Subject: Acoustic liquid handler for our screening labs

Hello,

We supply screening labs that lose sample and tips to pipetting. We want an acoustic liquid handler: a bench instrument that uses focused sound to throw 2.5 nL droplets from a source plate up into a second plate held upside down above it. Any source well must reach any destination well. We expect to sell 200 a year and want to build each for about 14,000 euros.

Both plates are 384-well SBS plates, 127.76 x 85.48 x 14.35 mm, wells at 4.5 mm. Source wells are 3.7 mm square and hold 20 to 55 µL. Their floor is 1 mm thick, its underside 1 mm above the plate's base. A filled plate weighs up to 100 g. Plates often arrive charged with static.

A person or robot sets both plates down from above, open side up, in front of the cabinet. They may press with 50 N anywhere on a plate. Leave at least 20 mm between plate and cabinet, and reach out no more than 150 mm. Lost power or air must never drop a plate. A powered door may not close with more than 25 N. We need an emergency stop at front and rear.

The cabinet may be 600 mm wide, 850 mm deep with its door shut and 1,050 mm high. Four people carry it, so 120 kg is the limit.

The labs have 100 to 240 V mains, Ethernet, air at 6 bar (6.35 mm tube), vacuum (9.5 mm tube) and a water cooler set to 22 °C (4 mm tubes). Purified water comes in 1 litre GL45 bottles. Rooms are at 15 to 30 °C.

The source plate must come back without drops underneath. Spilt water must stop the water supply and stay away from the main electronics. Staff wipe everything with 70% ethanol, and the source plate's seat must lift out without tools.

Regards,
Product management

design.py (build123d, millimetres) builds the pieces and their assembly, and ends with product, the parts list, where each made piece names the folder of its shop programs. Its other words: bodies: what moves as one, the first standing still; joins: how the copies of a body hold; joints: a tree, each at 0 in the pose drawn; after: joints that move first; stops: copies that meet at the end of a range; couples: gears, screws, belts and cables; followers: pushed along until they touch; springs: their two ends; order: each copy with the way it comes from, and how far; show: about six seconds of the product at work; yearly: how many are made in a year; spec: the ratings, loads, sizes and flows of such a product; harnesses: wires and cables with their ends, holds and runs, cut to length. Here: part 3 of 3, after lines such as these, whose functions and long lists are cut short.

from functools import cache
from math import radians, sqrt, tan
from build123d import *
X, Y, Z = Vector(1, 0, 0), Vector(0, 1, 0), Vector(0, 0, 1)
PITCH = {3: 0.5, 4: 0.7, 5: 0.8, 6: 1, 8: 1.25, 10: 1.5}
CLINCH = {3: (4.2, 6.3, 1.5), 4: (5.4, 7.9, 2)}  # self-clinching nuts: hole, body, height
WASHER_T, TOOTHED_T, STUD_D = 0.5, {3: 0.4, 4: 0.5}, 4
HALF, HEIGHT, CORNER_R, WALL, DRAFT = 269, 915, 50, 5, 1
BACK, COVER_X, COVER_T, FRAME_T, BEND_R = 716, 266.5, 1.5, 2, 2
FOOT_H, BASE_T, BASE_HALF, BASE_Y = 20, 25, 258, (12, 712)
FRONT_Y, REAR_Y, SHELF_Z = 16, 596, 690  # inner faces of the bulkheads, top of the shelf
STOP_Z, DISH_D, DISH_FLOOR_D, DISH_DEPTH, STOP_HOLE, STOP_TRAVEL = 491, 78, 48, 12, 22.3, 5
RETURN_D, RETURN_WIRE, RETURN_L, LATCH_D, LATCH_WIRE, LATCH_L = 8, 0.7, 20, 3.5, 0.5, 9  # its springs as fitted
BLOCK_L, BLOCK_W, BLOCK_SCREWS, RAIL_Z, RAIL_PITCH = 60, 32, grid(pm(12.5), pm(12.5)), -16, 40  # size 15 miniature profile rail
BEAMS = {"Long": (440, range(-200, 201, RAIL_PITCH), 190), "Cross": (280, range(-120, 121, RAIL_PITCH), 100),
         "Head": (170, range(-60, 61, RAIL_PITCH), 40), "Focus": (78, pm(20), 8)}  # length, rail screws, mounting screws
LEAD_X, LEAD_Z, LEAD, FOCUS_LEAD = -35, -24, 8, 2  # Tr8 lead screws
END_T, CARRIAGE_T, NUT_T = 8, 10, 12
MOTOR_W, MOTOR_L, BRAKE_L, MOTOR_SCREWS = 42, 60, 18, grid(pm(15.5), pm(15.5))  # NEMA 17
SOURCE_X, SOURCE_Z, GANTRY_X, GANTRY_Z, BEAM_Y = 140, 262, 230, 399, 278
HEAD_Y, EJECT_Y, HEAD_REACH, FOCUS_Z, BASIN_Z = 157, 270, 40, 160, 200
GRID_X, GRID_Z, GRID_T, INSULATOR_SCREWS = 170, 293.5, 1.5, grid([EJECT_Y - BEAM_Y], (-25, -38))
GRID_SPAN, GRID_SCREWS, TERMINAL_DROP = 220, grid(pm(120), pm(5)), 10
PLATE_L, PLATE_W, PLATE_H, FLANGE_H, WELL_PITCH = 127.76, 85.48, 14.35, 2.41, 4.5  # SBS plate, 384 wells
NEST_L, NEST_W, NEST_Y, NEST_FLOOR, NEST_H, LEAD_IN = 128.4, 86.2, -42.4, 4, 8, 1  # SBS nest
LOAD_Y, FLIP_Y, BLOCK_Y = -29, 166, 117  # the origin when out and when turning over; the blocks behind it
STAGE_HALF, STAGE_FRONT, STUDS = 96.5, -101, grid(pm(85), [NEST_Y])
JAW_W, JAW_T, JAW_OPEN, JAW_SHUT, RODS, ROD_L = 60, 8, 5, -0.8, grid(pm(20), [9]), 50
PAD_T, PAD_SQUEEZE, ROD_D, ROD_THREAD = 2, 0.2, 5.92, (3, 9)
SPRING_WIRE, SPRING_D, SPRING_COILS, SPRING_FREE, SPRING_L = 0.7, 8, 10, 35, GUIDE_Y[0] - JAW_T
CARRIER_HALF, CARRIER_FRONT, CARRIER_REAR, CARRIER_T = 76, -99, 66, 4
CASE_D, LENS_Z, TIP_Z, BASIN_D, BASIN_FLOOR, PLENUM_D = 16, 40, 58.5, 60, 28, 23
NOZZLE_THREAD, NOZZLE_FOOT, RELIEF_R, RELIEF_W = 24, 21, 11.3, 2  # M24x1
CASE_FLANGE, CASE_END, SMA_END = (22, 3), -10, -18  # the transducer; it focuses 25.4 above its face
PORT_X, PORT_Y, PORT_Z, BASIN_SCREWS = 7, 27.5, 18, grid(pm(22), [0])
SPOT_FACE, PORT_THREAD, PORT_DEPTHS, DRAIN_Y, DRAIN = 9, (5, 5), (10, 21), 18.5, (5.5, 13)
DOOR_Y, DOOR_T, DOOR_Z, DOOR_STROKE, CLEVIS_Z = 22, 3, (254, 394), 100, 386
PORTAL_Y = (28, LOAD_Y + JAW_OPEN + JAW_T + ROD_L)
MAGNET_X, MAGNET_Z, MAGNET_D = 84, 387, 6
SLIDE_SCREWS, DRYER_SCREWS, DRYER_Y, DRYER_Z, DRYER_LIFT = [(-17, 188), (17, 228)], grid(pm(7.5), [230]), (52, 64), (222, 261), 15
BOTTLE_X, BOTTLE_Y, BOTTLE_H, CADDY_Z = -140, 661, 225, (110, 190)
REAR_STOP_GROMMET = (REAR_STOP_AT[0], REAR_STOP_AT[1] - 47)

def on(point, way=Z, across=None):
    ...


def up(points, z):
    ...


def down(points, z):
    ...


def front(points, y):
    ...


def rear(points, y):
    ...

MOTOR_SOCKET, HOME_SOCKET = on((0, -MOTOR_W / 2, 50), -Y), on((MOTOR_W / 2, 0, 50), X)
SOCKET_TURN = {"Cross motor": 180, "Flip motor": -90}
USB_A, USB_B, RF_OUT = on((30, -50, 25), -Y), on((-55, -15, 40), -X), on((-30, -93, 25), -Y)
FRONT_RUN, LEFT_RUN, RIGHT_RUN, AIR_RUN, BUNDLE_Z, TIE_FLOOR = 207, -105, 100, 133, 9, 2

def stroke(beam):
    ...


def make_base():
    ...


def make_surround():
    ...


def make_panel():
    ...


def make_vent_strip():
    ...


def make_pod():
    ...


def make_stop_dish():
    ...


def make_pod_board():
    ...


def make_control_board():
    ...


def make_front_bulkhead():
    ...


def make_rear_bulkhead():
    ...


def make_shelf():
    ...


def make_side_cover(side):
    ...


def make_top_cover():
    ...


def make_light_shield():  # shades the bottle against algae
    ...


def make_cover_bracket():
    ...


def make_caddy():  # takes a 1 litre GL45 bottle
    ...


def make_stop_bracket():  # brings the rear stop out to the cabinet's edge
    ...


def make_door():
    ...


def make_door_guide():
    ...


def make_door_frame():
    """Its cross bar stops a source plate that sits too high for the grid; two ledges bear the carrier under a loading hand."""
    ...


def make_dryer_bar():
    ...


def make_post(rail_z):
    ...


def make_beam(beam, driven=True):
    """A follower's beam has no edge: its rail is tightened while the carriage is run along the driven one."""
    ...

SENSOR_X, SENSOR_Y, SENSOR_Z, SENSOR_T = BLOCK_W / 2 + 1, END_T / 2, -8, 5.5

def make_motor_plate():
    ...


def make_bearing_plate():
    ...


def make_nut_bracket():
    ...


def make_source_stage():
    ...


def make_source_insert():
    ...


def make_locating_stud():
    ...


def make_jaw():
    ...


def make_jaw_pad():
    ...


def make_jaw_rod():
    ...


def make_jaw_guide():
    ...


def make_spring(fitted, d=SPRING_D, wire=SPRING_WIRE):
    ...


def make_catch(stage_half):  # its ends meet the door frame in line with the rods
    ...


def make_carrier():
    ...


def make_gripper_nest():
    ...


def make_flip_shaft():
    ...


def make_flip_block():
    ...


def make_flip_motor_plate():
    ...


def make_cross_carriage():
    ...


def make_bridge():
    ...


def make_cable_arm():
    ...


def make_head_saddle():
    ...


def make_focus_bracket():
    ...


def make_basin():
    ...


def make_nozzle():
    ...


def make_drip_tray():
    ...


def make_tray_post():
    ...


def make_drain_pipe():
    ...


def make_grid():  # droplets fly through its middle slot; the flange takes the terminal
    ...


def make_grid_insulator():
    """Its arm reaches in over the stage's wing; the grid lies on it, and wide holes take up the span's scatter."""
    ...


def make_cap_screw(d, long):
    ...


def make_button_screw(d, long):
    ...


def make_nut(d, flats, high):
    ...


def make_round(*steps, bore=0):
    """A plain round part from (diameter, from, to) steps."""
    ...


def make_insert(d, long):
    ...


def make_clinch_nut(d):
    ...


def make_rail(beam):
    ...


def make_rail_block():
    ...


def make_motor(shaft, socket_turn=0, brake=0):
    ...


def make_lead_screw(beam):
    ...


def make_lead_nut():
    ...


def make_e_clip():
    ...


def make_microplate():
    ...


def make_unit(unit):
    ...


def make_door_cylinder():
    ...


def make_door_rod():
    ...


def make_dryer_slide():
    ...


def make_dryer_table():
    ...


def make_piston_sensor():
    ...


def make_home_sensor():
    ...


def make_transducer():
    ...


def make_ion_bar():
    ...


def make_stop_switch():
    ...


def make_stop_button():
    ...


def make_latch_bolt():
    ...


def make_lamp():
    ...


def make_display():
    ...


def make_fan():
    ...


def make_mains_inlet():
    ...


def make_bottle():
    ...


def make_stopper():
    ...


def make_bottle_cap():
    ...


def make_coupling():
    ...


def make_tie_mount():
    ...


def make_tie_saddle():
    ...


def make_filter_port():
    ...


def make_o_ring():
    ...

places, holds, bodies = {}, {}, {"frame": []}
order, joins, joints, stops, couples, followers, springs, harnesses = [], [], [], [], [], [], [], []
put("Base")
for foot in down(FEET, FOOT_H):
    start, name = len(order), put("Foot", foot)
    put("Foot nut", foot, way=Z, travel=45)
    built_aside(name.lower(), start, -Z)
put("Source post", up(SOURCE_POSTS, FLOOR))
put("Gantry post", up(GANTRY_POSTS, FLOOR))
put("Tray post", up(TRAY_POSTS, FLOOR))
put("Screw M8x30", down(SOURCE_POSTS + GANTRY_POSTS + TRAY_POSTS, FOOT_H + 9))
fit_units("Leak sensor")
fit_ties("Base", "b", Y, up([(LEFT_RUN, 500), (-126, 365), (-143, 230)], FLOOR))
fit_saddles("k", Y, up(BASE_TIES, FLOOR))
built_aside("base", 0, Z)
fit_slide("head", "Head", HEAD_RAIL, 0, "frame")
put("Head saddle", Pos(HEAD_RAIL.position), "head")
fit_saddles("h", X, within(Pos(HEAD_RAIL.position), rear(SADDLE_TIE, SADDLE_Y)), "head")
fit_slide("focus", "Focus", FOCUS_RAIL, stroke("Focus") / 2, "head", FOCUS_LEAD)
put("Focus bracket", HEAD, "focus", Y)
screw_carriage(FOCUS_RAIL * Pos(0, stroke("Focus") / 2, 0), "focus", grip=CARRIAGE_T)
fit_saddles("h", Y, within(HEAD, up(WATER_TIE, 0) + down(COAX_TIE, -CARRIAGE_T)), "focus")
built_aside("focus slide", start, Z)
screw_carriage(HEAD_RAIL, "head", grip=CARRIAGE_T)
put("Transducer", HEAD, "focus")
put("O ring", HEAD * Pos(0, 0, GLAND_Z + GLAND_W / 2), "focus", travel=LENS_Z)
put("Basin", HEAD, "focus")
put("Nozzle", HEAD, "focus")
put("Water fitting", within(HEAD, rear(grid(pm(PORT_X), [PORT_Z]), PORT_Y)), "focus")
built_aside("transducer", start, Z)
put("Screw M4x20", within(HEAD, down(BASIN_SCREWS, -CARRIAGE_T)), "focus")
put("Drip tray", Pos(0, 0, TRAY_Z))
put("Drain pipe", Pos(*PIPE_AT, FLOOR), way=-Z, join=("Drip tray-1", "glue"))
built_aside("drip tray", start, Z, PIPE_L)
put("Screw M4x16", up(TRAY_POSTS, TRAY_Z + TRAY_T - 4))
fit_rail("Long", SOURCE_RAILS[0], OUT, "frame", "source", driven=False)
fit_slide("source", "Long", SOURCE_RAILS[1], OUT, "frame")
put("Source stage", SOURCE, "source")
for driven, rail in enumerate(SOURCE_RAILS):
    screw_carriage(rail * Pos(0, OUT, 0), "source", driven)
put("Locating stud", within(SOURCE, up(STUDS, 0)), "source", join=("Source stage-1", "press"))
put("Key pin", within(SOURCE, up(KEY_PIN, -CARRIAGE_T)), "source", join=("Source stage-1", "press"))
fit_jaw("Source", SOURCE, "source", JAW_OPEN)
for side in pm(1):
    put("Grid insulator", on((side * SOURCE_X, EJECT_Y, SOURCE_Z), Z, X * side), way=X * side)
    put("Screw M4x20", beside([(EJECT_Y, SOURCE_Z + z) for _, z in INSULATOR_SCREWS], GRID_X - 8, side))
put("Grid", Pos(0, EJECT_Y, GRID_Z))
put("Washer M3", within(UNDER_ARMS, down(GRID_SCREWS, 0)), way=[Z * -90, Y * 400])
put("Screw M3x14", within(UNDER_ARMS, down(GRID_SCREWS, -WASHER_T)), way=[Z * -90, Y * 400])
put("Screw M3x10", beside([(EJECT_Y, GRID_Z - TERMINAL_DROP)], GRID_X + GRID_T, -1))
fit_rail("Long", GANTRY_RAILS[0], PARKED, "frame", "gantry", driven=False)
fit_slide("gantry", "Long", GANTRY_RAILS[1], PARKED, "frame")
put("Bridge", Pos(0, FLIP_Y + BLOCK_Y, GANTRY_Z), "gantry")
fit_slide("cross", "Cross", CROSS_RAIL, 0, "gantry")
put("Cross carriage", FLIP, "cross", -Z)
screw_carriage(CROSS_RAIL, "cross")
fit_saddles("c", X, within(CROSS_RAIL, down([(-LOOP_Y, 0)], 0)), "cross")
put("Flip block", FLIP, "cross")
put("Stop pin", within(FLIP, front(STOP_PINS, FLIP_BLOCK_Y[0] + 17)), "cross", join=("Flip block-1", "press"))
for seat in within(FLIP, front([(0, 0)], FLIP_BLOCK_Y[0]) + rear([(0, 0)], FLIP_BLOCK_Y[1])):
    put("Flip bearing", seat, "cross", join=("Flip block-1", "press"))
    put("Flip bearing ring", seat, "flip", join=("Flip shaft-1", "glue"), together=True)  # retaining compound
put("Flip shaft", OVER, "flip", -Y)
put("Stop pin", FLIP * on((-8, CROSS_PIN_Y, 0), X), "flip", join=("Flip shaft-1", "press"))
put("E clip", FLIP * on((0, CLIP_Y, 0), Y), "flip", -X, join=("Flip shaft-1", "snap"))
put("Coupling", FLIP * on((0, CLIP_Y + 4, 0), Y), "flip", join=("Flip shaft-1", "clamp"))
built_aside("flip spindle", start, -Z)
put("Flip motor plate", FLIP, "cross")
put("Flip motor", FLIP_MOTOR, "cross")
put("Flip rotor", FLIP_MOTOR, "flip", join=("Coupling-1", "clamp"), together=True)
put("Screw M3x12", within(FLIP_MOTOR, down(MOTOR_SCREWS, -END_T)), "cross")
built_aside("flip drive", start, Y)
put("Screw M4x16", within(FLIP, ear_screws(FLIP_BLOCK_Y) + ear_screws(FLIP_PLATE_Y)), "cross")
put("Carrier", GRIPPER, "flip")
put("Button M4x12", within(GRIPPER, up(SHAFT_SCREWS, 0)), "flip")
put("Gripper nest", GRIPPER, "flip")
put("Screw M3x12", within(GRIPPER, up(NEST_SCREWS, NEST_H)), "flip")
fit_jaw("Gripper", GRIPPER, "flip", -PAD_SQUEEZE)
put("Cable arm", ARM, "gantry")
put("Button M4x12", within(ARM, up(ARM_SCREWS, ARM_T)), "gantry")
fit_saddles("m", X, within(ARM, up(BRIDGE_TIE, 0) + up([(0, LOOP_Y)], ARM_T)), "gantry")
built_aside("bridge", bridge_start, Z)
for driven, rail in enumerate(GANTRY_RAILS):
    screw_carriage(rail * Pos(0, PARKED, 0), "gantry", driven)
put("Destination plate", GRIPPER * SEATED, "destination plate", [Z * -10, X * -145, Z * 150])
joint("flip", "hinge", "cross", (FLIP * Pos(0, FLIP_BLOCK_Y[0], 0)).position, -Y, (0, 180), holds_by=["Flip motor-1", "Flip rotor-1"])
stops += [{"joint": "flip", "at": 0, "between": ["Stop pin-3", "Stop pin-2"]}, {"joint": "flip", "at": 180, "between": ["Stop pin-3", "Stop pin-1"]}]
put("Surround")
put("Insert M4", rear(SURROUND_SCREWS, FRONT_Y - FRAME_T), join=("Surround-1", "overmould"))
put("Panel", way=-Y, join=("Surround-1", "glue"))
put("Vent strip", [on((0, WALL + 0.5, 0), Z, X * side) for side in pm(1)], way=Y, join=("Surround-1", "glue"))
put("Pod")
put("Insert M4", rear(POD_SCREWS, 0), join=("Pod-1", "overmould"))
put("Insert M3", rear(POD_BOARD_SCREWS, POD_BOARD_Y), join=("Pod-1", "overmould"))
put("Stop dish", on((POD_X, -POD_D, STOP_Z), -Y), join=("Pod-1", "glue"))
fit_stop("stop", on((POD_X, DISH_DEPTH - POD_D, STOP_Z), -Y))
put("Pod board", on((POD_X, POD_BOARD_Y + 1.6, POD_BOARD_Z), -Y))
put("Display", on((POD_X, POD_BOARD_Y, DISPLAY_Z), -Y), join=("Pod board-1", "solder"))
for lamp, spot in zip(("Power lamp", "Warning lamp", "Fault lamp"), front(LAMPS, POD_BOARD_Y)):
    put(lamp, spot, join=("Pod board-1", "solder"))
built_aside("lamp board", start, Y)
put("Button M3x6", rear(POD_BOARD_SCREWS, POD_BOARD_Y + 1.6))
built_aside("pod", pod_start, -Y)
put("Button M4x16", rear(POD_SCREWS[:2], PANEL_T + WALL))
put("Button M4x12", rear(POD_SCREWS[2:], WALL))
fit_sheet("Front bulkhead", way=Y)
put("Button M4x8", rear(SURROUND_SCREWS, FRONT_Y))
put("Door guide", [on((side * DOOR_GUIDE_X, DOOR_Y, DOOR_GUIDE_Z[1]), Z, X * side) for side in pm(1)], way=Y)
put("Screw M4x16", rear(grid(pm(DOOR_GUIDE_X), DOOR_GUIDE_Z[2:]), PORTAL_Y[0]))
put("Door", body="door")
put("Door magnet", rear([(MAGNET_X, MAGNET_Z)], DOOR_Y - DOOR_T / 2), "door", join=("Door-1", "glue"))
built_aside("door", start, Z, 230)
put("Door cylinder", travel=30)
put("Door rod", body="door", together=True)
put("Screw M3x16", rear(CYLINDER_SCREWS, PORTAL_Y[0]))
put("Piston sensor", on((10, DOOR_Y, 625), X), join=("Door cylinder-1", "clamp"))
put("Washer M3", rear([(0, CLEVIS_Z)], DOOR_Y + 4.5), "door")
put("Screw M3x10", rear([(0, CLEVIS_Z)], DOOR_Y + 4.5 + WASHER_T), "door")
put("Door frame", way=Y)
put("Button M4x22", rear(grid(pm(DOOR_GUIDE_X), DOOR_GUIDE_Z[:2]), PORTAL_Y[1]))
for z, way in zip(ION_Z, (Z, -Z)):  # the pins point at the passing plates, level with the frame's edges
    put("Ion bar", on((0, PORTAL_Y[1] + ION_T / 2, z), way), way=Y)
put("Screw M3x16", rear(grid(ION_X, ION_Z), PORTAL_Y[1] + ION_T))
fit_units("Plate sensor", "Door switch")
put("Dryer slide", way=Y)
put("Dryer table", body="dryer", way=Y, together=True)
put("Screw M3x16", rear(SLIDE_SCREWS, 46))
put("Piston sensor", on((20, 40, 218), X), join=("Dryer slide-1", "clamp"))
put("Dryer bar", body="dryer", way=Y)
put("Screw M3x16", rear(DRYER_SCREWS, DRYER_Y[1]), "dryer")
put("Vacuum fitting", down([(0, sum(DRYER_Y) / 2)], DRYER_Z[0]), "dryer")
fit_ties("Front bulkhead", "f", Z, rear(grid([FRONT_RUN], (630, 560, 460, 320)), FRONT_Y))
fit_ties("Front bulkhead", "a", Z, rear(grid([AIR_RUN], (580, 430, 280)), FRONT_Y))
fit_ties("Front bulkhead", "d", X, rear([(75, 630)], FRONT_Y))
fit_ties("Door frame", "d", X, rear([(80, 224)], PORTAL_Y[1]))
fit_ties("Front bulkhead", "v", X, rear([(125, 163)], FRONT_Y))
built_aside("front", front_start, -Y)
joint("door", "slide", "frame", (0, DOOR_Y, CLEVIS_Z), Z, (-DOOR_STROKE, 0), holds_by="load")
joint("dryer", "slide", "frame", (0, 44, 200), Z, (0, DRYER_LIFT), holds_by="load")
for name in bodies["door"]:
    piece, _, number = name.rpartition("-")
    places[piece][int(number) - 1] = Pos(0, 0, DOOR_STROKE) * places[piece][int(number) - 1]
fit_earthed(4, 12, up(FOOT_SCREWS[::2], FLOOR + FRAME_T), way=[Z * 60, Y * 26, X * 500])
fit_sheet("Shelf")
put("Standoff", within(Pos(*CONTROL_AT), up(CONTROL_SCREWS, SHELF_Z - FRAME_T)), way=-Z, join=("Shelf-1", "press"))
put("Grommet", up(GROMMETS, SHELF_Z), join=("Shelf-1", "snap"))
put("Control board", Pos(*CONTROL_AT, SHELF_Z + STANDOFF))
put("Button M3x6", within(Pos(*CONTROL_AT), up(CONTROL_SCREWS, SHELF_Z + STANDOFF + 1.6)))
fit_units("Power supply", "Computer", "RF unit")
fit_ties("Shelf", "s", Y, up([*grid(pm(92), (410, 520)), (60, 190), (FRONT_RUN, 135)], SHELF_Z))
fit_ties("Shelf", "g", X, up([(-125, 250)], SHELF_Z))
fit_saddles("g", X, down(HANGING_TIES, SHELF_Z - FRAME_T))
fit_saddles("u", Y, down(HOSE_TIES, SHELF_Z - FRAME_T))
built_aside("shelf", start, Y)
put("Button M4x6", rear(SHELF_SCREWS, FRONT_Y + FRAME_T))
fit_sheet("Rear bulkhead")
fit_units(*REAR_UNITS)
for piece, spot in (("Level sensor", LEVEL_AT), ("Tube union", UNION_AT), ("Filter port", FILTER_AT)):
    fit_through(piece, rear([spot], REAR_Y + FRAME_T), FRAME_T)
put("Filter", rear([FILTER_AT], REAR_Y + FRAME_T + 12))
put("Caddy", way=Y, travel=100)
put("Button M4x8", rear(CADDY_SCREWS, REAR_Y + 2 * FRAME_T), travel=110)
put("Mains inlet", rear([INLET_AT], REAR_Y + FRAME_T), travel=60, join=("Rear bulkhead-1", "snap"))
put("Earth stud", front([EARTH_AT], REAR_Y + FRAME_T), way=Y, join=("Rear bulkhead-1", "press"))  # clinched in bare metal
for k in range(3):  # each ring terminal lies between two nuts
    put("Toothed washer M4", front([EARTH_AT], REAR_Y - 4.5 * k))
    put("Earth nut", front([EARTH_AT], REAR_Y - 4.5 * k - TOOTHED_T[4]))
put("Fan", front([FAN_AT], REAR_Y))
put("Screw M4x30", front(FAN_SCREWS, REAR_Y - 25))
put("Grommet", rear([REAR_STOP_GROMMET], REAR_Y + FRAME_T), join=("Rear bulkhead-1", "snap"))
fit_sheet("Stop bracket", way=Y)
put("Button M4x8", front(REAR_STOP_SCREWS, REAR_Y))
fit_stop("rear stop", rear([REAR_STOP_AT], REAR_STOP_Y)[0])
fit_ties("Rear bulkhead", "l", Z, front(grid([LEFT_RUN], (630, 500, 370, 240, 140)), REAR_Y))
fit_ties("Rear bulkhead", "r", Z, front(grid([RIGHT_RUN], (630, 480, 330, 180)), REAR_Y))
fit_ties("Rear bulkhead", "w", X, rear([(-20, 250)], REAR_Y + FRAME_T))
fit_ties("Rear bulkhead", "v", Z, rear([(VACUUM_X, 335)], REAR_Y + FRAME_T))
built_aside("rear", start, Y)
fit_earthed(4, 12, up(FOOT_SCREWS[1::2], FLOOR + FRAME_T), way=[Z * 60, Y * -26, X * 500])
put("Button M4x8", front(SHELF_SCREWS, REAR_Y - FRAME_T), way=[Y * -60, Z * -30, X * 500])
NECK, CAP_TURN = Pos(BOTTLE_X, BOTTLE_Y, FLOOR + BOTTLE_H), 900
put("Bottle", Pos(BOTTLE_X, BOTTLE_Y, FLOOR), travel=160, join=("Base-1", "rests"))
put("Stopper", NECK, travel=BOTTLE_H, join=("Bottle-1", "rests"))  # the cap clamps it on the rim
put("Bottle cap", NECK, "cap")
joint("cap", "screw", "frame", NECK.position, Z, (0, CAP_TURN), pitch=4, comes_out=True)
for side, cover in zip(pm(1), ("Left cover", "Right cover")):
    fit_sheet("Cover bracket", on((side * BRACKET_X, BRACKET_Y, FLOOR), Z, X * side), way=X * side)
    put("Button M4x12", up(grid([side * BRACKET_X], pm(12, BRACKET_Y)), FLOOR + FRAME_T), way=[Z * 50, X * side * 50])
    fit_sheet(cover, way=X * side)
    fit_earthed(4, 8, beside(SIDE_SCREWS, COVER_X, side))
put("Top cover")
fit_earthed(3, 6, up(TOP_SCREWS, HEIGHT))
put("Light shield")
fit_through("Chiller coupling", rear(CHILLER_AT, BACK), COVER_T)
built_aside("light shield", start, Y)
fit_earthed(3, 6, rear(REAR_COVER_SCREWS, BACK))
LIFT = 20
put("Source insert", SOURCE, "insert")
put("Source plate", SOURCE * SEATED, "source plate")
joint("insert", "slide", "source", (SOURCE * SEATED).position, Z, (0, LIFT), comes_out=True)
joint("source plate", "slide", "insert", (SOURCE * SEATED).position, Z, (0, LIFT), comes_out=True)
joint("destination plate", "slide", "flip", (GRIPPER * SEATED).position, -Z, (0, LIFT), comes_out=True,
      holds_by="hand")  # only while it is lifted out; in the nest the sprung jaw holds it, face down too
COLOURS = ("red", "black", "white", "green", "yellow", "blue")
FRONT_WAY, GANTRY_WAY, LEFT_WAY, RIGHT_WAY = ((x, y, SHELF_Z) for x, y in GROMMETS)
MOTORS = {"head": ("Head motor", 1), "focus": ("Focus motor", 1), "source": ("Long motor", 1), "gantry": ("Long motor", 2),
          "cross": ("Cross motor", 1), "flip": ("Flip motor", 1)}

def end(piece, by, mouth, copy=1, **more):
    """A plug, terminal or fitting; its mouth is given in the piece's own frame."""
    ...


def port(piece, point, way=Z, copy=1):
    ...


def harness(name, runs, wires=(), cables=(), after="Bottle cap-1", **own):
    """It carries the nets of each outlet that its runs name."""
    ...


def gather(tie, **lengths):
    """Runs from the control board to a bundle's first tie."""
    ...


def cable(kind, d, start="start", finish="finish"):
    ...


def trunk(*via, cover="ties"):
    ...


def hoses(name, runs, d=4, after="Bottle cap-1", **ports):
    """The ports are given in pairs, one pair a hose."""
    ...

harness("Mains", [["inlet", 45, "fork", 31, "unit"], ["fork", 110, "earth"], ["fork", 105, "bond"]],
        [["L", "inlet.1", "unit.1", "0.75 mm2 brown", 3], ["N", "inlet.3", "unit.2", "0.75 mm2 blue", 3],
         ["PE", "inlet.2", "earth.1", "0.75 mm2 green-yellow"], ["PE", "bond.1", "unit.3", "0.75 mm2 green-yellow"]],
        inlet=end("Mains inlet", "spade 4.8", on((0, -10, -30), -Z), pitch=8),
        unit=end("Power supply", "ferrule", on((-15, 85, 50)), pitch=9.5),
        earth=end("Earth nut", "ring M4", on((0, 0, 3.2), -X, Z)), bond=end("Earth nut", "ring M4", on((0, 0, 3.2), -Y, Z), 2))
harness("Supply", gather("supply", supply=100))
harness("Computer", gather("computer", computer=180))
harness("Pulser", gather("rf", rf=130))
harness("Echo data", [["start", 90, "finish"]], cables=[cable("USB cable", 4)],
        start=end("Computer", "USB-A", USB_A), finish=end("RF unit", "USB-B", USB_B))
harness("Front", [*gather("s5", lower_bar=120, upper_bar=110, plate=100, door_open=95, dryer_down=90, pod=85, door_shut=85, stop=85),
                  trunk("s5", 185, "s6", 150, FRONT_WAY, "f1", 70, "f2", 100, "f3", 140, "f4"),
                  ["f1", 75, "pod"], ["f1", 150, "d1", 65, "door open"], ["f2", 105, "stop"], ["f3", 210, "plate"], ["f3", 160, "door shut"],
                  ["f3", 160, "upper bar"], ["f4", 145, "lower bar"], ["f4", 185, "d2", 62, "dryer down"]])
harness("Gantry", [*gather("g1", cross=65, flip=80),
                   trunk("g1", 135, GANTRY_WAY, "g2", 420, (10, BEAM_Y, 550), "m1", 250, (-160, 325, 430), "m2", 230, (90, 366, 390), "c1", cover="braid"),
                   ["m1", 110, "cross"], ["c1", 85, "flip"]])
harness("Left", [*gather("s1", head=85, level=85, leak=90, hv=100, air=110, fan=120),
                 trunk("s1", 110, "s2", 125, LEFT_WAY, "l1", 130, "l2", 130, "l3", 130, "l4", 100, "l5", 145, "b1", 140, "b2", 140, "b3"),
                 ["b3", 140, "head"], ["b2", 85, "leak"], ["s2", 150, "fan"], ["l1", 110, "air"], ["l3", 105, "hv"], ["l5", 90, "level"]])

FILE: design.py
harness("Right", [*gather("s3", focus=115, source=100, gantry=90, vacuum=85, pump=85, rear_stop=100), ["start", 145, "s3"],
                  trunk("s3", 110, "s4", 120, RIGHT_WAY, "r1", 150, "r2", 150, "r3", 150, "r4"), ["r4", 215, "k2", 240, "h3", 100, "finish"],
                  trunk("r4", 195, "k3", 345, (80, 260, 100), "h1", cover="braid"), ["h1", 90, (-5, 225, 95), "focus"],
                  ["s4", 250, (REAR_STOP_GROMMET[0], REAR_Y + FRAME_T, REAR_STOP_GROMMET[1]), "rear stop"], ["r1", 190, "vacuum"], ["r2", 145, "gantry"], ["r3", 88, (RIGHT_RUN, 585, 285), "source"], ["r4", 105, "pump"]],
        cables=[cable("coax", 2.5)], start=end("RF unit", "SMA", RF_OUT), finish=end("Transducer", "SMA", on((0, 0, SMA_END), -Z)))
harness("Grid", [["start", 305, "finish"]], [["HV", "start.1", "finish.1", "AWG22 silicone 3000 V red"]],
        start=end("HV module", "lead", on((-15, 0, 20))), finish=end("Grid", "ring M3", on((-GRID_X - GRID_T, 0, -TERMINAL_DROP), Y, -X)))
HOME_WIRES = [[net, f"start.{pin}", f"finish.{pin}", "AWG26 " + COLOURS[pin - 1], 0.01] for pin, net in enumerate(("+24V", "GND", "HOME"), 1)]
for sensor, (axis, (motor, copy)) in enumerate(list(MOTORS.items())[:5], 1):
    harness(f"{axis.title()} home", [["start", 70, "finish"]], HOME_WIRES,
            start=end("Home sensor", "lead", on((6, 0, SENSOR_T / 2), X), sensor), finish=end(motor, "JST XH 3", HOME_SOCKET, copy))

hoses("Air", [["lift", 180, "u1", 290, "u2", 230, "below"], ["drop", 165, "u1"], ["u2", 155, "above"],
              ["dry", 155, "u1"], ["u2", 210, "a1", 150, "a2", 150, "a3", 215, (AIR_RUN, 42, 205), (80, 45, 195), "slide"]],
      lift=port("Air valves", (-20, 10, 36)), below=port("Door cylinder", (0, PORTAL_Y[0], 530), Y),
      drop=port("Air valves", (0, 10, 36)), above=port("Door cylinder", (0, PORTAL_Y[0], 630), Y),
      dry=port("Air valves", (20, 10, 36)), slide=port("Dryer slide", (22, 40, 195), X))
hoses("Dryer", [["bar", 149, "v1", 125, "v2", 380, "v3", 116, "trap"]], 6,
      bar=port("Vacuum fitting", (0, 0, 16)), trap=port("Water trap", (0, 0, -16), -Z))
hoses("Vacuum", [["trap", 172, "v4", 167, "valve"]], 6, trap=port("Water trap", (0, -15, 14), -Y), valve=port("Vacuum valve", (0, 20, 14), Y))
hoses("Bottle water", [["dip", 340, (-110, 650, 400), "w1", 195, "draw"], ["back", 320, (-100, 640, 390), "w1"], ["w1", 200, "spill"]],
      dip=port("Stopper", (-7, 0, 12)), draw=port("Pump", (-12, -28, 70), -Y),
      back=port("Stopper", (7, 0, 12)), spill=port("Pump", (12, -28, 47), -Y))
hoses("Water to chiller", [["feed", 120, "chiller"]], after="@light shield",
      feed=port("Pump", (12, -28, 70), -Y), chiller=port("Chiller coupling", (0, 0, -14), -Z))
hoses("Water from chiller", [["chiller", 240, "filter"]], after="@light shield",
      chiller=port("Chiller coupling", (0, 0, -14), -Z, 2), filter=port("Filter", (0, 0, 40)))
hoses("Head water", [["filter", 165, "k1", 260, "h2", 57, "inlet"], ["drain", 57, "h2"], ["k1", 155, "union"]],
      filter=port("Filter port", (0, 0, -14), -Z), inlet=port("Water fitting", (0, 0, 14), copy=2),
      drain=port("Water fitting", (0, 0, 14)), union=port("Tube union", (0, 0, -14), -Z))
hoses("Water lift", [["union", 165, "suction"]], union=port("Tube union", (0, 0, 12)), suction=port("Pump", (-12, -28, 47), -Y))

if __name__ == "__main__":
    def copies(name, piece):
        return [place * piece for place in places[name]]

    assembly = Compound(children=[
        *copies("Base", make_base()),  # Base
        *copies("Surround", make_surround()),  # Surround
        *copies("Panel", make_panel()),  # Panel
        *copies("Vent strip", make_vent_strip()),  # Vent strip
        *copies("Pod", make_pod()),  # Pod
        *copies("Stop dish", make_stop_dish()),  # Stop dish
        *copies("Pod board", make_pod_board()),  # Pod board
        *copies("Control board", make_control_board()),  # Control board
        *copies("Front bulkhead", make_front_bulkhead()),  # Front bulkhead
        *copies("Rear bulkhead", make_rear_bulkhead()),  # Rear bulkhead
        *copies("Shelf", make_shelf()),  # Shelf
        *copies("Top cover", make_top_cover()),  # Top cover
        *copies("Light shield", make_light_shield()),  # Light shield
        *copies("Cover bracket", make_cover_bracket()),  # Cover bracket
        *copies("Caddy", make_caddy()),  # Caddy
        *copies("Stop bracket", make_stop_bracket()),  # Stop bracket
        *copies("Door", make_door()),  # Door
        *copies("Door guide", make_door_guide()),  # Door guide
        *copies("Door frame", make_door_frame()),  # Door frame
        *copies("Dryer bar", make_dryer_bar()),  # Dryer bar
        *copies("Motor plate", make_motor_plate()),  # Motor plate
        *copies("Bearing plate", make_bearing_plate()),  # Bearing plate
        *copies("Nut bracket", make_nut_bracket()),  # Nut bracket
        *copies("Source stage", make_source_stage()),  # Source stage
        *copies("Source insert", make_source_insert()),  # Source insert
        *copies("Locating stud", make_locating_stud()),  # Locating stud
        *copies("Jaw", make_jaw()),  # Jaw
        *copies("Jaw pad", make_jaw_pad()),  # Jaw pad
        *copies("Jaw rod", make_jaw_rod()),  # Jaw rod
        *copies("Jaw guide", make_jaw_guide()),  # Jaw guide
        *copies("Source catch", make_catch(STAGE_HALF)),  # Source catch
        *copies("Gripper catch", make_catch(CARRIER_HALF)),  # Gripper catch
        *copies("Carrier", make_carrier()),  # Carrier
        *copies("Gripper nest", make_gripper_nest()),  # Gripper nest
        *copies("Flip shaft", make_flip_shaft()),  # Flip shaft
        *copies("Flip block", make_flip_block()),  # Flip block
        *copies("Flip motor plate", make_flip_motor_plate()),  # Flip motor plate
        *copies("Cross carriage", make_cross_carriage()),  # Cross carriage
        *copies("Bridge", make_bridge()),  # Bridge
        *copies("Cable arm", make_cable_arm()),  # Cable arm
        *copies("Head saddle", make_head_saddle()),  # Head saddle
        *copies("Focus bracket", make_focus_bracket()),  # Focus bracket
        *copies("Basin", make_basin()),  # Basin
        *copies("Nozzle", make_nozzle()),  # Nozzle
        *copies("Drip tray", make_drip_tray()),  # Drip tray
        *copies("Tray post", make_tray_post()),  # Tray post
        *copies("Drain pipe", make_drain_pipe()),  # Drain pipe
        *copies("Grid", make_grid()),  # Grid
        *copies("Grid insulator", make_grid_insulator()),  # Grid insulator
        *copies("Left cover", make_side_cover(-1)),  # Left cover
        *copies("Right cover", make_side_cover(1)),  # Right cover
        *copies("Source post", make_post(SOURCE_Z)),  # Source post
        *copies("Gantry post", make_post(GANTRY_Z)),  # Gantry post
        *copies("Source spring", make_spring(SPRING_L - JAW_OPEN)),  # Source spring
        *copies("Gripper spring", make_spring(SPRING_L + PAD_SQUEEZE)),  # Gripper spring
        *copies("Long beam", make_beam("Long")),  # Long beam
        *copies("Follower beam", make_beam("Long", driven=False)),  # Follower beam
        *copies("Long rail", make_rail("Long")),  # Long rail
        *copies("Long motor", make_motor(8)),  # Long motor
        *copies("Long lead screw", make_lead_screw("Long")),  # Long lead screw
        *copies("Cross beam", make_beam("Cross")),  # Cross beam
        *copies("Cross rail", make_rail("Cross")),  # Cross rail
        *copies("Cross motor", make_motor(8, SOCKET_TURN["Cross motor"])),  # Cross motor
        *copies("Cross lead screw", make_lead_screw("Cross")),  # Cross lead screw
        *copies("Head beam", make_beam("Head")),  # Head beam
        *copies("Head rail", make_rail("Head")),  # Head rail
        *copies("Head motor", make_motor(8)),  # Head motor
        *copies("Head lead screw", make_lead_screw("Head")),  # Head lead screw
        *copies("Focus beam", make_beam("Focus")),  # Focus beam
        *copies("Focus rail", make_rail("Focus")),  # Focus rail
        *copies("Focus motor", make_motor(8)),  # Focus motor
        *copies("Focus lead screw", make_lead_screw("Focus")),  # Focus lead screw
        *copies("Rail block", make_rail_block()),  # Rail block
        *copies("Lead nut", make_lead_nut()),  # Lead nut
        *copies("E clip", make_e_clip()),  # E clip
        *copies("Door cylinder", make_door_cylinder()),  # Door cylinder
        *copies("Door rod", make_door_rod()),  # Door rod
        *copies("Dryer slide", make_dryer_slide()),  # Dryer slide
        *copies("Dryer table", make_dryer_table()),  # Dryer table
        *copies("Ion bar", make_ion_bar()),  # Ion bar
        *copies("Stop switch", make_stop_switch()),  # Stop switch
        *copies("Stop button", make_stop_button()),  # Stop button
        *copies("Latch bolt", make_latch_bolt()),  # Latch bolt
        *copies("Latch spring", make_spring(LATCH_L, LATCH_D, LATCH_WIRE)),  # Latch spring
        *copies("Return spring", make_spring(RETURN_L, RETURN_D, RETURN_WIRE)),  # Return spring
        *copies("Display", make_display()),  # Display
        *copies("Tie mount", make_tie_mount()),  # Tie mount
        *copies("Tie saddle", make_tie_saddle()),  # Tie saddle
        *copies("Grommet", make_round((35, 0, 2), (30, -FRAME_T, 0), (31.5, -4, -FRAME_T), bore=24)),  # Grommet
        *copies("Fan", make_fan()),  # Fan
        *copies("Mains inlet", make_mains_inlet()),  # Mains inlet
        *copies("Bottle", make_bottle()),  # Bottle
        *copies("Stopper", make_stopper()),  # Stopper
        *copies("Bottle cap", make_bottle_cap()),  # Bottle cap
        *copies("Coupling", make_coupling()),  # Coupling
        *copies("O ring", make_o_ring()),  # O ring
        *copies("Focus nut", make_lead_nut()),  # Focus nut
        *copies("Flip motor", make_motor(5, SOCKET_TURN["Flip motor"], BRAKE_L)),  # Flip motor
        *copies("Flip rotor", make_round((5, -22, 30))),  # Flip rotor
        *copies("End bearing", make_round((16, -4, 0), (18, 0, 1), bore=8.6)),  # End bearing
        *copies("End bearing ring", make_round((8.5, -4, 1), bore=5)),  # End bearing ring
        *copies("Flip bearing", make_round((22, -4.5, 0), (25, 0, 1.3), bore=13.9)),  # Flip bearing
        *copies("Flip bearing ring", make_round((13.8, -4.5, 1.5), bore=10)),  # Flip bearing ring
        *copies("Home sensor", make_home_sensor()),  # Home sensor
        *copies("Piston sensor", make_piston_sensor()),  # Piston sensor
        *copies("Door magnet", make_round((MAGNET_D, 0, DOOR_T))),  # Door magnet
        *copies("Key pin", make_round((4, 0, 14))),  # Key pin
        *copies("Stop pin", make_round((4, 0, 28))),  # Stop pin
        *copies("Insert M4", make_insert(4, 8)),  # Insert M4
        *copies("Insert M3", make_insert(3, 5)),  # Insert M3
        *copies("Standoff", make_round((4.2, 0, 10), bore=3)),  # Standoff
        *copies("Earth stud", make_round((STUD_D, 0, 18))),  # Earth stud
        *copies("Toothed washer M3", make_round((6, 0, TOOTHED_T[3]), bore=3.2)),  # Toothed washer M3
        *copies("Toothed washer M4", make_round((8, 0, TOOTHED_T[4]), bore=4.3)),  # Toothed washer M4
        *copies("Washer M3", make_round((7, 0, WASHER_T), bore=3.2)),  # Washer M3
        *copies("Clinch nut M3", make_clinch_nut(3)),  # Clinch nut M3
        *copies("Clinch nut M4", make_clinch_nut(4)),  # Clinch nut M4
        *copies("Earth nut", make_nut(4, 7, 3.2)),  # Earth nut
        *copies("Foot nut", make_nut(10, 16, 5)),  # Foot nut
        *copies("Panel nut", make_nut(12, 18, 6)),  # Panel nut
        *copies("Stop nut", make_nut(22, 27, 5)),  # Stop nut
        *copies("Foot", make_round((10, -35, 12), (25.4, 12, FOOT_H))),  # Foot
        *copies("Transducer", make_transducer()),  # Transducer
        *copies("Water fitting", make_round((5, -4, 0), (8, 0, 14), bore=2.5)),  # Water fitting
        *copies("Vacuum fitting", make_round((6, -6, 0), (10, 0, 16), bore=4)),  # Vacuum fitting
        *copies("Tube union", make_round((12, -14, 0), (17, 0, 12), bore=2.5)),  # Tube union
        *copies("Filter port", make_filter_port()),  # Filter port
        *copies("Chiller coupling", make_round((12, -14, 0), (19, 0, 2), bore=2.5)),  # Chiller coupling
        *copies("Filter", make_round((6, -8, 0), (28, 0, 40), bore=2.5)),  # Filter
        *copies("Level sensor", make_round((12, -25, 0), (17, 0, 10))),  # Level sensor
        *copies("Stop legend", make_round((46, 0, 1), bore=STOP_HOLE)),  # Stop legend
        *copies("Power lamp", make_lamp()),  # Power lamp
        *copies("Warning lamp", make_lamp()),  # Warning lamp
        *copies("Fault lamp", make_lamp()),  # Fault lamp
        *copies("Source plate", make_microplate()),  # Source plate
        *copies("Destination plate", make_microplate()),  # Destination plate
        *copies("Power supply", make_unit("Power supply")),  # Power supply
        *copies("Computer", make_unit("Computer")),  # Computer
        *copies("RF unit", make_unit("RF unit")),  # RF unit
        *copies("HV module", make_unit("HV module")),  # HV module
        *copies("Air valves", make_unit("Air valves")),  # Air valves
        *copies("Vacuum valve", make_unit("Vacuum valve")),  # Vacuum valve
        *copies("Pump", make_unit("Pump")),  # Pump
        *copies("Plate sensor", make_unit("Plate sensor")),  # Plate sensor
        *copies("Door switch", make_unit("Door switch")),  # Door switch
        *copies("Leak sensor", make_unit("Leak sensor")),  # Leak sensor
        *copies("Water trap", make_unit("Water trap")),  # Water trap
        *copies("Screw M3x10", make_cap_screw(3, 10)),  # Screw M3x10
        *copies("Screw M3x12", make_cap_screw(3, 12)),  # Screw M3x12
        *copies("Screw M3x14", make_cap_screw(3, 14)),  # Screw M3x14
        *copies("Screw M3x16", make_cap_screw(3, 16)),  # Screw M3x16
        *copies("Screw M4x16", make_cap_screw(4, 16)),  # Screw M4x16
        *copies("Screw M4x20", make_cap_screw(4, 20)),  # Screw M4x20
        *copies("Screw M4x30", make_cap_screw(4, 30)),  # Screw M4x30
        *copies("Screw M5x30", make_cap_screw(5, 30)),  # Screw M5x30
        *copies("Screw M8x30", make_cap_screw(8, 30)),  # Screw M8x30
        *copies("Button M3x6", make_button_screw(3, 6)),  # Button M3x6
        *copies("Button M4x6", make_button_screw(4, 6)),  # Button M4x6
        *copies("Button M4x8", make_button_screw(4, 8)),  # Button M4x8
        *copies("Button M4x12", make_button_screw(4, 12)),  # Button M4x12
        *copies("Button M4x16", make_button_screw(4, 16)),  # Button M4x16
        *copies("Button M4x22", make_button_screw(4, 22)),  # Button M4x22
    ])


def made(material, finish, *names, **more):
    return {name: {"folder": name.lower().replace(" ", "_"), "material": material, "finish": finish, **more} for name in names}


def bought(what, finish, material, grams, *threads, **more):
    return {"bought": what, "finish": finish, "material": material, "grams": grams, **({"threads": list(threads)} if threads else {}), **more}


def thread(d, pitch, start, end, male=True):
    return {"male": male, "d": d, "pitch": pitch, "from": [0, 0, start], "to": [0, 0, end]}


def taps(spots, d, depth):
    return [{"male": False, "d": d, "pitch": PITCH[d], "from": s.position, "to": (s * Pos(0, 0, -depth)).position} for s in spots]


def driven(**travels):
    """The turns of the lead screws that bring the slides to these places."""
    return {name + " screw": 360 * mm / (FOCUS_LEAD if name == "focus" else LEAD) for name, mm in travels.items()}


ALUMINIUM, WHITE, BLACK, DYED = "aluminium 6061-T6", "#f0f0f0 paint", "black paint", "black anodised"
STEPPER = "closed-loop stepper motor NEMA 17, 0.4 Nm, 24 V 12 W, with encoder and RS-485 driver"
DRIVES = {beam: f"{STEPPER}, lead screw Tr8x{FOCUS_LEAD if beam == 'Focus' else LEAD}, {size[0] + 2 * END_T} long" for beam, size in BEAMS.items()}
BRAKED = f"{STEPPER}, and power-off brake 0.25 Nm"
STOP = "emergency stop switch 22 mm, latching, twist to release, return and latch springs of 11 N at full stroke, two break contacts, 24 V 3 A"
CYLINDER = "flat air cylinder, double acting, bore 8, stroke 100, magnetic piston, with clevis"
AIR_SLIDE = "air slide table, spring return, bore 8, stroke 15, magnetic piston"
PIECES = {
    **made("aluminium tooling plate", WHITE, "Base"),
    **made("aluminium tooling plate", "nickel", "Source stage"),
    **made("cast polyurethane", WHITE, "Surround", "Pod"),
    **made("PET", "#00b8ea plastic", "Panel"),
    **made("aluminium 5052-H32", DYED, "Vent strip", "Door", "Door frame"),
    **made("steel DC01", BLACK, "Front bulkhead", "Rear bulkhead"),
    **made("steel DC01", "zinc steel", "Shelf", "Cover bracket", "Cable arm"),
    **made("steel DC01", WHITE, "Left cover", "Right cover", "Top cover", "Light shield", "Caddy", "Stop bracket"),
    **made("free-cutting steel 11SMnPb30", "zinc steel", "Source post", "Gantry post", "Tray post"),
    **made(ALUMINIUM, DYED, *(f"{beam} beam" for beam in BEAMS), "Follower beam", "Motor plate", "Bearing plate", "Nut bracket", "Bridge",
           "Cross carriage", "Flip block", "Flip motor plate", "Head saddle", "Focus bracket", "Drip tray", "Drain pipe"),
    **made(ALUMINIUM, "aluminium", "Source insert", "Jaw", "Stop dish"),
    **made(ALUMINIUM, "nickel", "Jaw guide"),
    **made("stainless steel 303", "stainless steel", "Locating stud", "Jaw rod"),
    **made("stainless steel 17-4PH", "stainless steel", "Flip shaft"),
    **made("stainless steel 304", "stainless steel", "Carrier", "Grid", "Source spring", "Gripper spring", "Source catch", "Gripper catch"),
    **made("acetal (POM)", "white plastic", "Gripper nest"),
    **made("acetal (POM)", "black plastic", "Door guide", "Grid insulator", "Dryer bar"),

    **made("acetal (POM)", "black plastic", "Nozzle", threads=[thread(NOZZLE_THREAD, 1, NOZZLE_FOOT, BASIN_FLOOR - RELIEF_W)]),
    **made("stainless steel 316", "stainless steel", "Basin", threads=[thread(NOZZLE_THREAD, 1, BASIN_FLOOR, NOZZLE_FOOT - 2, False)]),
    **made("rubber EPDM", "black rubber", "Jaw pad"),
    **made("FR4", "green plastic", "Control board", "Pod board"),
    **{name: {"bought": name.replace("Screw", "ISO4762").replace("Button", "ISO7380")} for name in places if name.startswith(("Screw", "Button"))},
    **{f"{beam} rail": bought(f"miniature profile rail size 15, {size[0] - 1} long", "steel", "steel", size[0]) for beam, size in BEAMS.items()},
    **{f"{beam} motor": bought(DRIVES[beam], "blackened steel", "steel", 480, *taps(down(MOTOR_SCREWS, 0), 3, 4.5)) for beam in BEAMS},
    **{f"{beam} lead screw": bought(DRIVES[beam], "stainless steel", "stainless steel", size[0] // 3,
                                    thread(8, 2, -END_T, -END_T - 2 - size[0])) for beam, size in BEAMS.items()},
    "Rail block": bought("ball guide block for miniature profile rail size 15, long, preloaded", "steel", "steel", 90, *taps(up(BLOCK_SCREWS, 0), 3, 4)),
    "Lead nut": bought("flange nut Tr8x8 (P2)", "brass", "bronze", 14, thread(8, 2, 3.5, -NUT_T, False)),
    "Focus nut": bought("flange nut Tr8x2", "brass", "bronze", 14, thread(8, 2, 3.5, -NUT_T, False)),
    "End bearing": bought("flanged ball bearing F625", "steel", "steel", 4),
    "End bearing ring": bought("flanged ball bearing F625", "steel", "steel", 1),
    "Flip bearing": bought("flanged ball bearing F6900", "steel", "steel", 8),
    "Flip bearing ring": bought("flanged ball bearing F6900", "steel", "steel", 3),
    "Flip motor": bought(BRAKED, "blackened steel", "steel", 620, *taps(down(MOTOR_SCREWS, 0), 3, 4.5)),
    "Flip rotor": bought(BRAKED, "steel", "steel", 8),
    "Coupling": bought("beam coupling with clamp hubs, bores 10 and 5", "aluminium", "aluminium", 16),
    "Home sensor": bought("flat inductive sensor 28 x 8, range 2 at its side, 24 V 0.2 W", "black plastic", "PBT", 3),
    "Piston sensor": bought("magnetic cylinder sensor with clamp for a 4 mm slot, NPN, 24 V 0.2 W", "black plastic", "PA6", 1),
    "Door switch": bought("magnetic safety switch, range 15, 24 V 0.5 A", "black plastic", "PBT", 8),
    "Door magnet": {"bought": "MAGNET 6x3"},
    "Leak sensor": bought("sealed optical leak sensor, NPN, 24 V 0.4 W", "black plastic", "PP", 10),
    "Key pin": bought("stainless dowel pin ISO 2338, 4 m6 x 14", "stainless steel", "stainless steel 303", 1.4),
    "Stop pin": bought("hardened dowel pin ISO 8734, 4 m6 x 28", "steel", "bearing steel 100Cr6", 3),
    "E clip": {"bought": "DIN6799 8"}, "O ring": {"bought": "ORING 16x1.5", "material": "rubber EPDM"},
    "Insert M4": {"bought": "INSERT M4x8"}, "Insert M3": {"bought": "INSERT M3x5"}, "Standoff": {"bought": "STANDOFF M3x10"},
    "Earth stud": {"bought": "STUD M4x18"}, "Earth nut": {"bought": "ISO4032 M4"},
    **{f"Toothed washer M{d}": bought(f"toothed lock washer M{d}, DIN 6797", "zinc steel", "steel", grams) for d, grams in ((3, 0.05), (4, 0.12))},
    **{f"Clinch nut M{d}": {"bought": f"CLINCH M{d}"} for d in CLINCH}, "Washer M3": {"bought": "ISO7089 M3"},
    "Foot nut": {"bought": "ISO4035 M10"}, "Panel nut": {"bought": "ISO4035 M12x1"},
    "Foot": bought("levelling foot M10, pad 25.4", "black plastic", "steel", 50, thread(10, 1.5, 12, -35)),
    "Transducer": bought("focused immersion transducer 10 MHz, element 13, focus 25.4, matched to water, sealed flanged case, SMA",
                         "stainless steel", "stainless steel 316", 50),
    "Water fitting": bought("push-in fitting M5 for tube 4, with seal", "stainless steel", "stainless steel 316", 4, thread(5, 0.8, 0, -4)),
    "Vacuum fitting": bought("push-in fitting M6 for tube 6, with seal", "stainless steel", "stainless steel 316", 6, thread(6, 1, 0, -6)),
    "Tube union": bought("bulkhead union M12x1 for tube 4", "white plastic", "PP", 6, thread(12, 1, 0, -14)),
    "Chiller coupling": bought("panel quick coupling M12x1 for tube 4, valved", "white plastic", "PP", 8, thread(12, 1, 0, -14)),
    "Filter port": bought("bulkhead adaptor M12x1, tube 4 to M6", "white plastic", "PP", 6, thread(12, 1, 0, -14), thread(6, 1, 12, 2, False)),
    "Filter": bought("inline water filter 10 um, outlet M6 with seal", "white plastic", "PP", 25, thread(6, 1, 0, -8)),
    "Level sensor": bought("capacitive level sensor M12, NPN, 24 V 0.3 W", "black plastic", "PBT", 20, thread(12, 1, 0, -25)),
    "Power supply": bought("enclosed power supply 100-240 V to 24 V 320 W", "aluminium", "aluminium", 1000),
    "Computer": bought("embedded computer with Ethernet and RS-485, 24 V 20 W", "dark grey paint", "aluminium", 700),
    "RF unit": bought("ultrasonic tone-burst pulser-receiver with digitiser, 1-20 MHz, 24 V 36 W", "aluminium", "aluminium", 1200),
    "HV module": bought("potted high-voltage module 24 V 1 W, 1.5 kV limited to 0.1 mA", "black plastic", "plastic", 60),
    "Air valves": bought("solenoid valve block, 5/3 closed centre and 3/2, with 3 bar regulator, check valve and restrictors, 24 V 2 W",
                         "aluminium", "aluminium", 300),
    "Vacuum valve": bought("solenoid vacuum valve 2/2, 24 V 4 W", "aluminium", "aluminium", 120),
    "Water trap": bought("water separator for vacuum, 100 ml screw-off bowl, with float shut-off and filter", "white plastic", "PP", 120),
    "Pump": bought("two-channel peristaltic pump, feed 60 and return 100 ml/min, 24 V 6 W", "dark grey plastic", "PP", 300),
    "Plate sensor": bought("optical proximity sensor, NPN, 24 V 0.5 W", "black plastic", "plastic", 20),
    "Ion bar": bought("anti-static ioniser bar 220 long, shockless pins, 24 V 2 W", "black plastic", "plastic", 60),
    "Door cylinder": bought(CYLINDER, "aluminium", "aluminium", 90),
    "Door rod": bought(CYLINDER, "stainless steel", "stainless steel", 25, *taps(front([(0, CLEVIS_Z)], DOOR_Y - 4.5), 3, 3)),
    "Dryer slide": bought(AIR_SLIDE, "aluminium", "aluminium", 70),
    "Dryer table": bought(AIR_SLIDE, "steel", "steel", 40, *taps(rear(DRYER_SCREWS, DRYER_Y[0]), 3, 5.5)),
    "Stop switch": bought(STOP, "black plastic", "plastic", 30, thread(22, 1, 0, -14)),
    "Stop button": bought(STOP, "#d01010 plastic", "plastic", 8),
    "Latch bolt": bought(STOP, "white plastic", "acetal (POM)", 0.1),
    "Latch spring": bought(STOP, "steel", "spring steel", 0.15),  # 8 active coils, free length 10.8
    "Return spring": bought(STOP, "steel", "spring steel", 0.8),  # 10 active coils, free length 33
    "Stop nut": bought("ring nut M22x1", "black plastic", "plastic", 3, thread(22, 1, 0, 5, False)),
    "Stop legend": bought("emergency stop legend disc 46", "#e0b000 plastic", "plastic", 2),
    "Display": bought("chip-on-glass graphic display 192 x 64, view 75 x 24, I2C, 5 V 0.2 W", "#2830f0 plastic", "glass", 30),
    "Power lamp": bought("LED 8 mm green", "#b0f020 plastic", "plastic", 1),
    "Warning lamp": bought("LED 8 mm yellow, smoked", "grey plastic", "plastic", 1),
    "Fault lamp": bought("LED 8 mm red, smoked", "grey plastic", "plastic", 1),
    "Tie mount": bought("self-adhesive cable tie mount 16 x 16", "black plastic", "PA6", 1),
    "Tie saddle": bought("screw-on cable tie mount for M4", "black plastic", "PA6", 1),
    "Grommet": bought("rubber grommet for hole 30", "black rubber", "rubber EPDM", 3),
    "Fan": bought("fan 120 x 25, 24 V 3 W", "black plastic", "plastic", 160),
    "Mains inlet": bought("snap-in mains inlet C14 with switch, filter and fuses T5A, 250 V", "black plastic", "plastic", 60),
    "Bottle": bought("laboratory bottle 1000 ml GL45", "clear", "glass", 550, thread(45, 4, BOTTLE_H, BOTTLE_H - 10)),
    "Stopper": bought("two-port stopper GL45 with vent, dip tube and seal", "white plastic", "PTFE", 30),
    "Bottle cap": bought("open screw cap GL45", "blue plastic", "PP", 15, thread(45, 4, 0, -10, False)),
    "Source plate": bought("384-well acoustic source microplate", "white plastic", "PP", 50, prop=True),
    "Destination plate": bought("384-well assay microplate, black", "black plastic", "PS", 50, prop=True),
}

# What must be out of the way first
SOURCE_IN = driven(source=stroke("Long"))
GRIPPER_OUT = {**SOURCE_IN, "flip": 180, **driven(gantry=LOAD_Y - FLIP_Y)}
FIRST = {"flip": SOURCE_IN, "door": SOURCE_IN, "dryer": SOURCE_IN, "gantry screw": {**SOURCE_IN, "flip": 180}, "destination plate": GRIPPER_OUT}


def corner_well(side):
    """A corner well of the source over the head, and the opposite corner of the destination above it."""
    x, y, middle = side * 11.5 * WELL_PITCH, side * 7.5 * WELL_PITCH, EJECT_Y + PLATE_W / 2
    return driven(head=x, cross=2 * x, source=middle + y - LOAD_Y, gantry=middle - y - FLIP_Y)


# A run: both plates are taken in, two corner wells are served, and the source plate is dried and handed back
CYCLE = [(0.8, SOURCE_IN), (0.5, {"flip": 180}), (0.6, GRIPPER_OUT), (0.6, driven(gantry=0)), (0.5, {"flip": 0}),
         (0.5, {"door": -DOOR_STROKE, **corner_well(-1)}), (0.2, driven(focus=-17)), (0.5, corner_well(1)), (0.2, driven(focus=0)),
         (0.5, {"door": 0, **driven(gantry=0, cross=0, head=0)}), (0.4, driven(source=163)), (0.2, {"dryer": DRYER_LIFT}),
         (0.2, driven(source=97)), (0.2, {"dryer": 0}), (0.4, driven(source=0))]


def lift(piece, name, newtons, grip):
    return {"act": "lift", "joint": name, "from": 0, "to": LIFT, "grip": piece + "-1", "hold": "Base-1",
            "at": (places[piece][0] * Pos(grip)).position, "by": [], "curve": [[0, newtons], [LIFT, newtons]], "source": "worked"}


product = {
    "name": "Acoustic liquid handler",
    "yearly": 200,
    "pieces": PIECES,
    "bodies": bodies,
    "joins": joins,
    "joints": [{**j, "after": FIRST[j["name"]]} if j["name"] in FIRST else j for j in joints],
    "stops": stops,
    "couples": couples,
    "followers": followers,
    "springs": springs,
    "order": order,
    "harnesses": harnesses,
    "show": [{"light": True, "seconds": 0.2}, *({"move": move, "seconds": seconds} for seconds, move in CYCLE)],
    "spec": {
        "size": [2 * HALF, None, HEIGHT], "volts": 230, "watts": 320, "range_c": [15, 30], "meets": ["water", "ethanol"],
        "wetted": ["Basin-1", "Nozzle-1", "Transducer-1", "O ring-1", "Water fitting-1", "Water fitting-2", "Tube union-1", "Filter port-1",
                   "Filter-1", "Stopper-1", "Bottle-1", "Dryer bar-1", "Vacuum fitting-1", "Water trap-1"],
        "mates": [["Source insert-1", "SBS nest"], ["Gripper nest-1", "SBS nest"], ["Source plate-1", "SBS plate"],
                  ["Source plate-1", "wells 384"], ["Bottle-1", "GL45 neck"], ["Bottle cap-1", "GL45 cap"]],
        "work": [{"drive": name + " screw", "by": "motor", "out": name, "travel": stroke(beam), "newtons": 30, "rated": 400}
                 for name, beam in (("source", "Long"), ("gantry", "Long"), ("cross", "Cross"), ("head", "Head"), ("focus", "Focus"))],
        "flows": [{"of": "water", "bar": 0.2, "in": (PORT_X, EJECT_Y + PORT_Y + 12, BASIN_Z + PORT_Z), "out": (0, EJECT_Y, BASIN_Z + TIP_Z - 1)},
                  {"of": "water", "in": (-PORT_X, EJECT_Y + DRAIN_Y, BASIN_Z + BASIN_FLOOR - 1), "out": (-PORT_X, EJECT_Y + PORT_Y + 12, BASIN_Z + PORT_Z)},
                  {"of": "air", "in": (0, sum(DRYER_Y) / 2, DRYER_Z[1] - 1), "out": (0, sum(DRYER_Y) / 2, DRYER_Z[0] - 14)}],
        "acts": [lift("Source insert", "insert", 1.3, (78, NEST_Y, NEST_H / 2)),
                 lift("Source plate", "source plate", 0.5, (0, 0, 10)), lift("Destination plate", "destination plate", 0.5, (0, 0, 10)),
                 {"act": "emergency stop", "joint": "stop", "from": 0, "to": STOP_TRAVEL, "grip": "Stop button-1", "hold": "Base-1",
                  "at": (places["Stop button"][0] * Pos(0, 0, 17)).position,
                  "by": ["Return spring-1", "Latch spring-1", ["Latch bolt-1", "Stop switch-1"], ["Latch bolt-2", "Stop switch-1"]],
                  "curve": [[0, 8], [1.6, 9], [1.7, 20], [2.9, 30], [3, 12], [4.4, 13], [4.5, -14], [STOP_TRAVEL, -2]], "source": "worked"},
                 {"act": "screw cap", "joint": "cap", "from": 0, "to": CAP_TURN, "grip": "Bottle cap-1", "hold": "Bottle-1",
                  "at": (NECK * Pos(27, 0, -6)).position, "by": [["Bottle cap-1", "Stopper-1"], ["Bottle cap-1", "Bottle-1"]],
                  "curve": [[0, 1000], [30, 300], [60, 30], [CAP_TURN, 20]], "source": "usual for such a cap"}],
    },
}
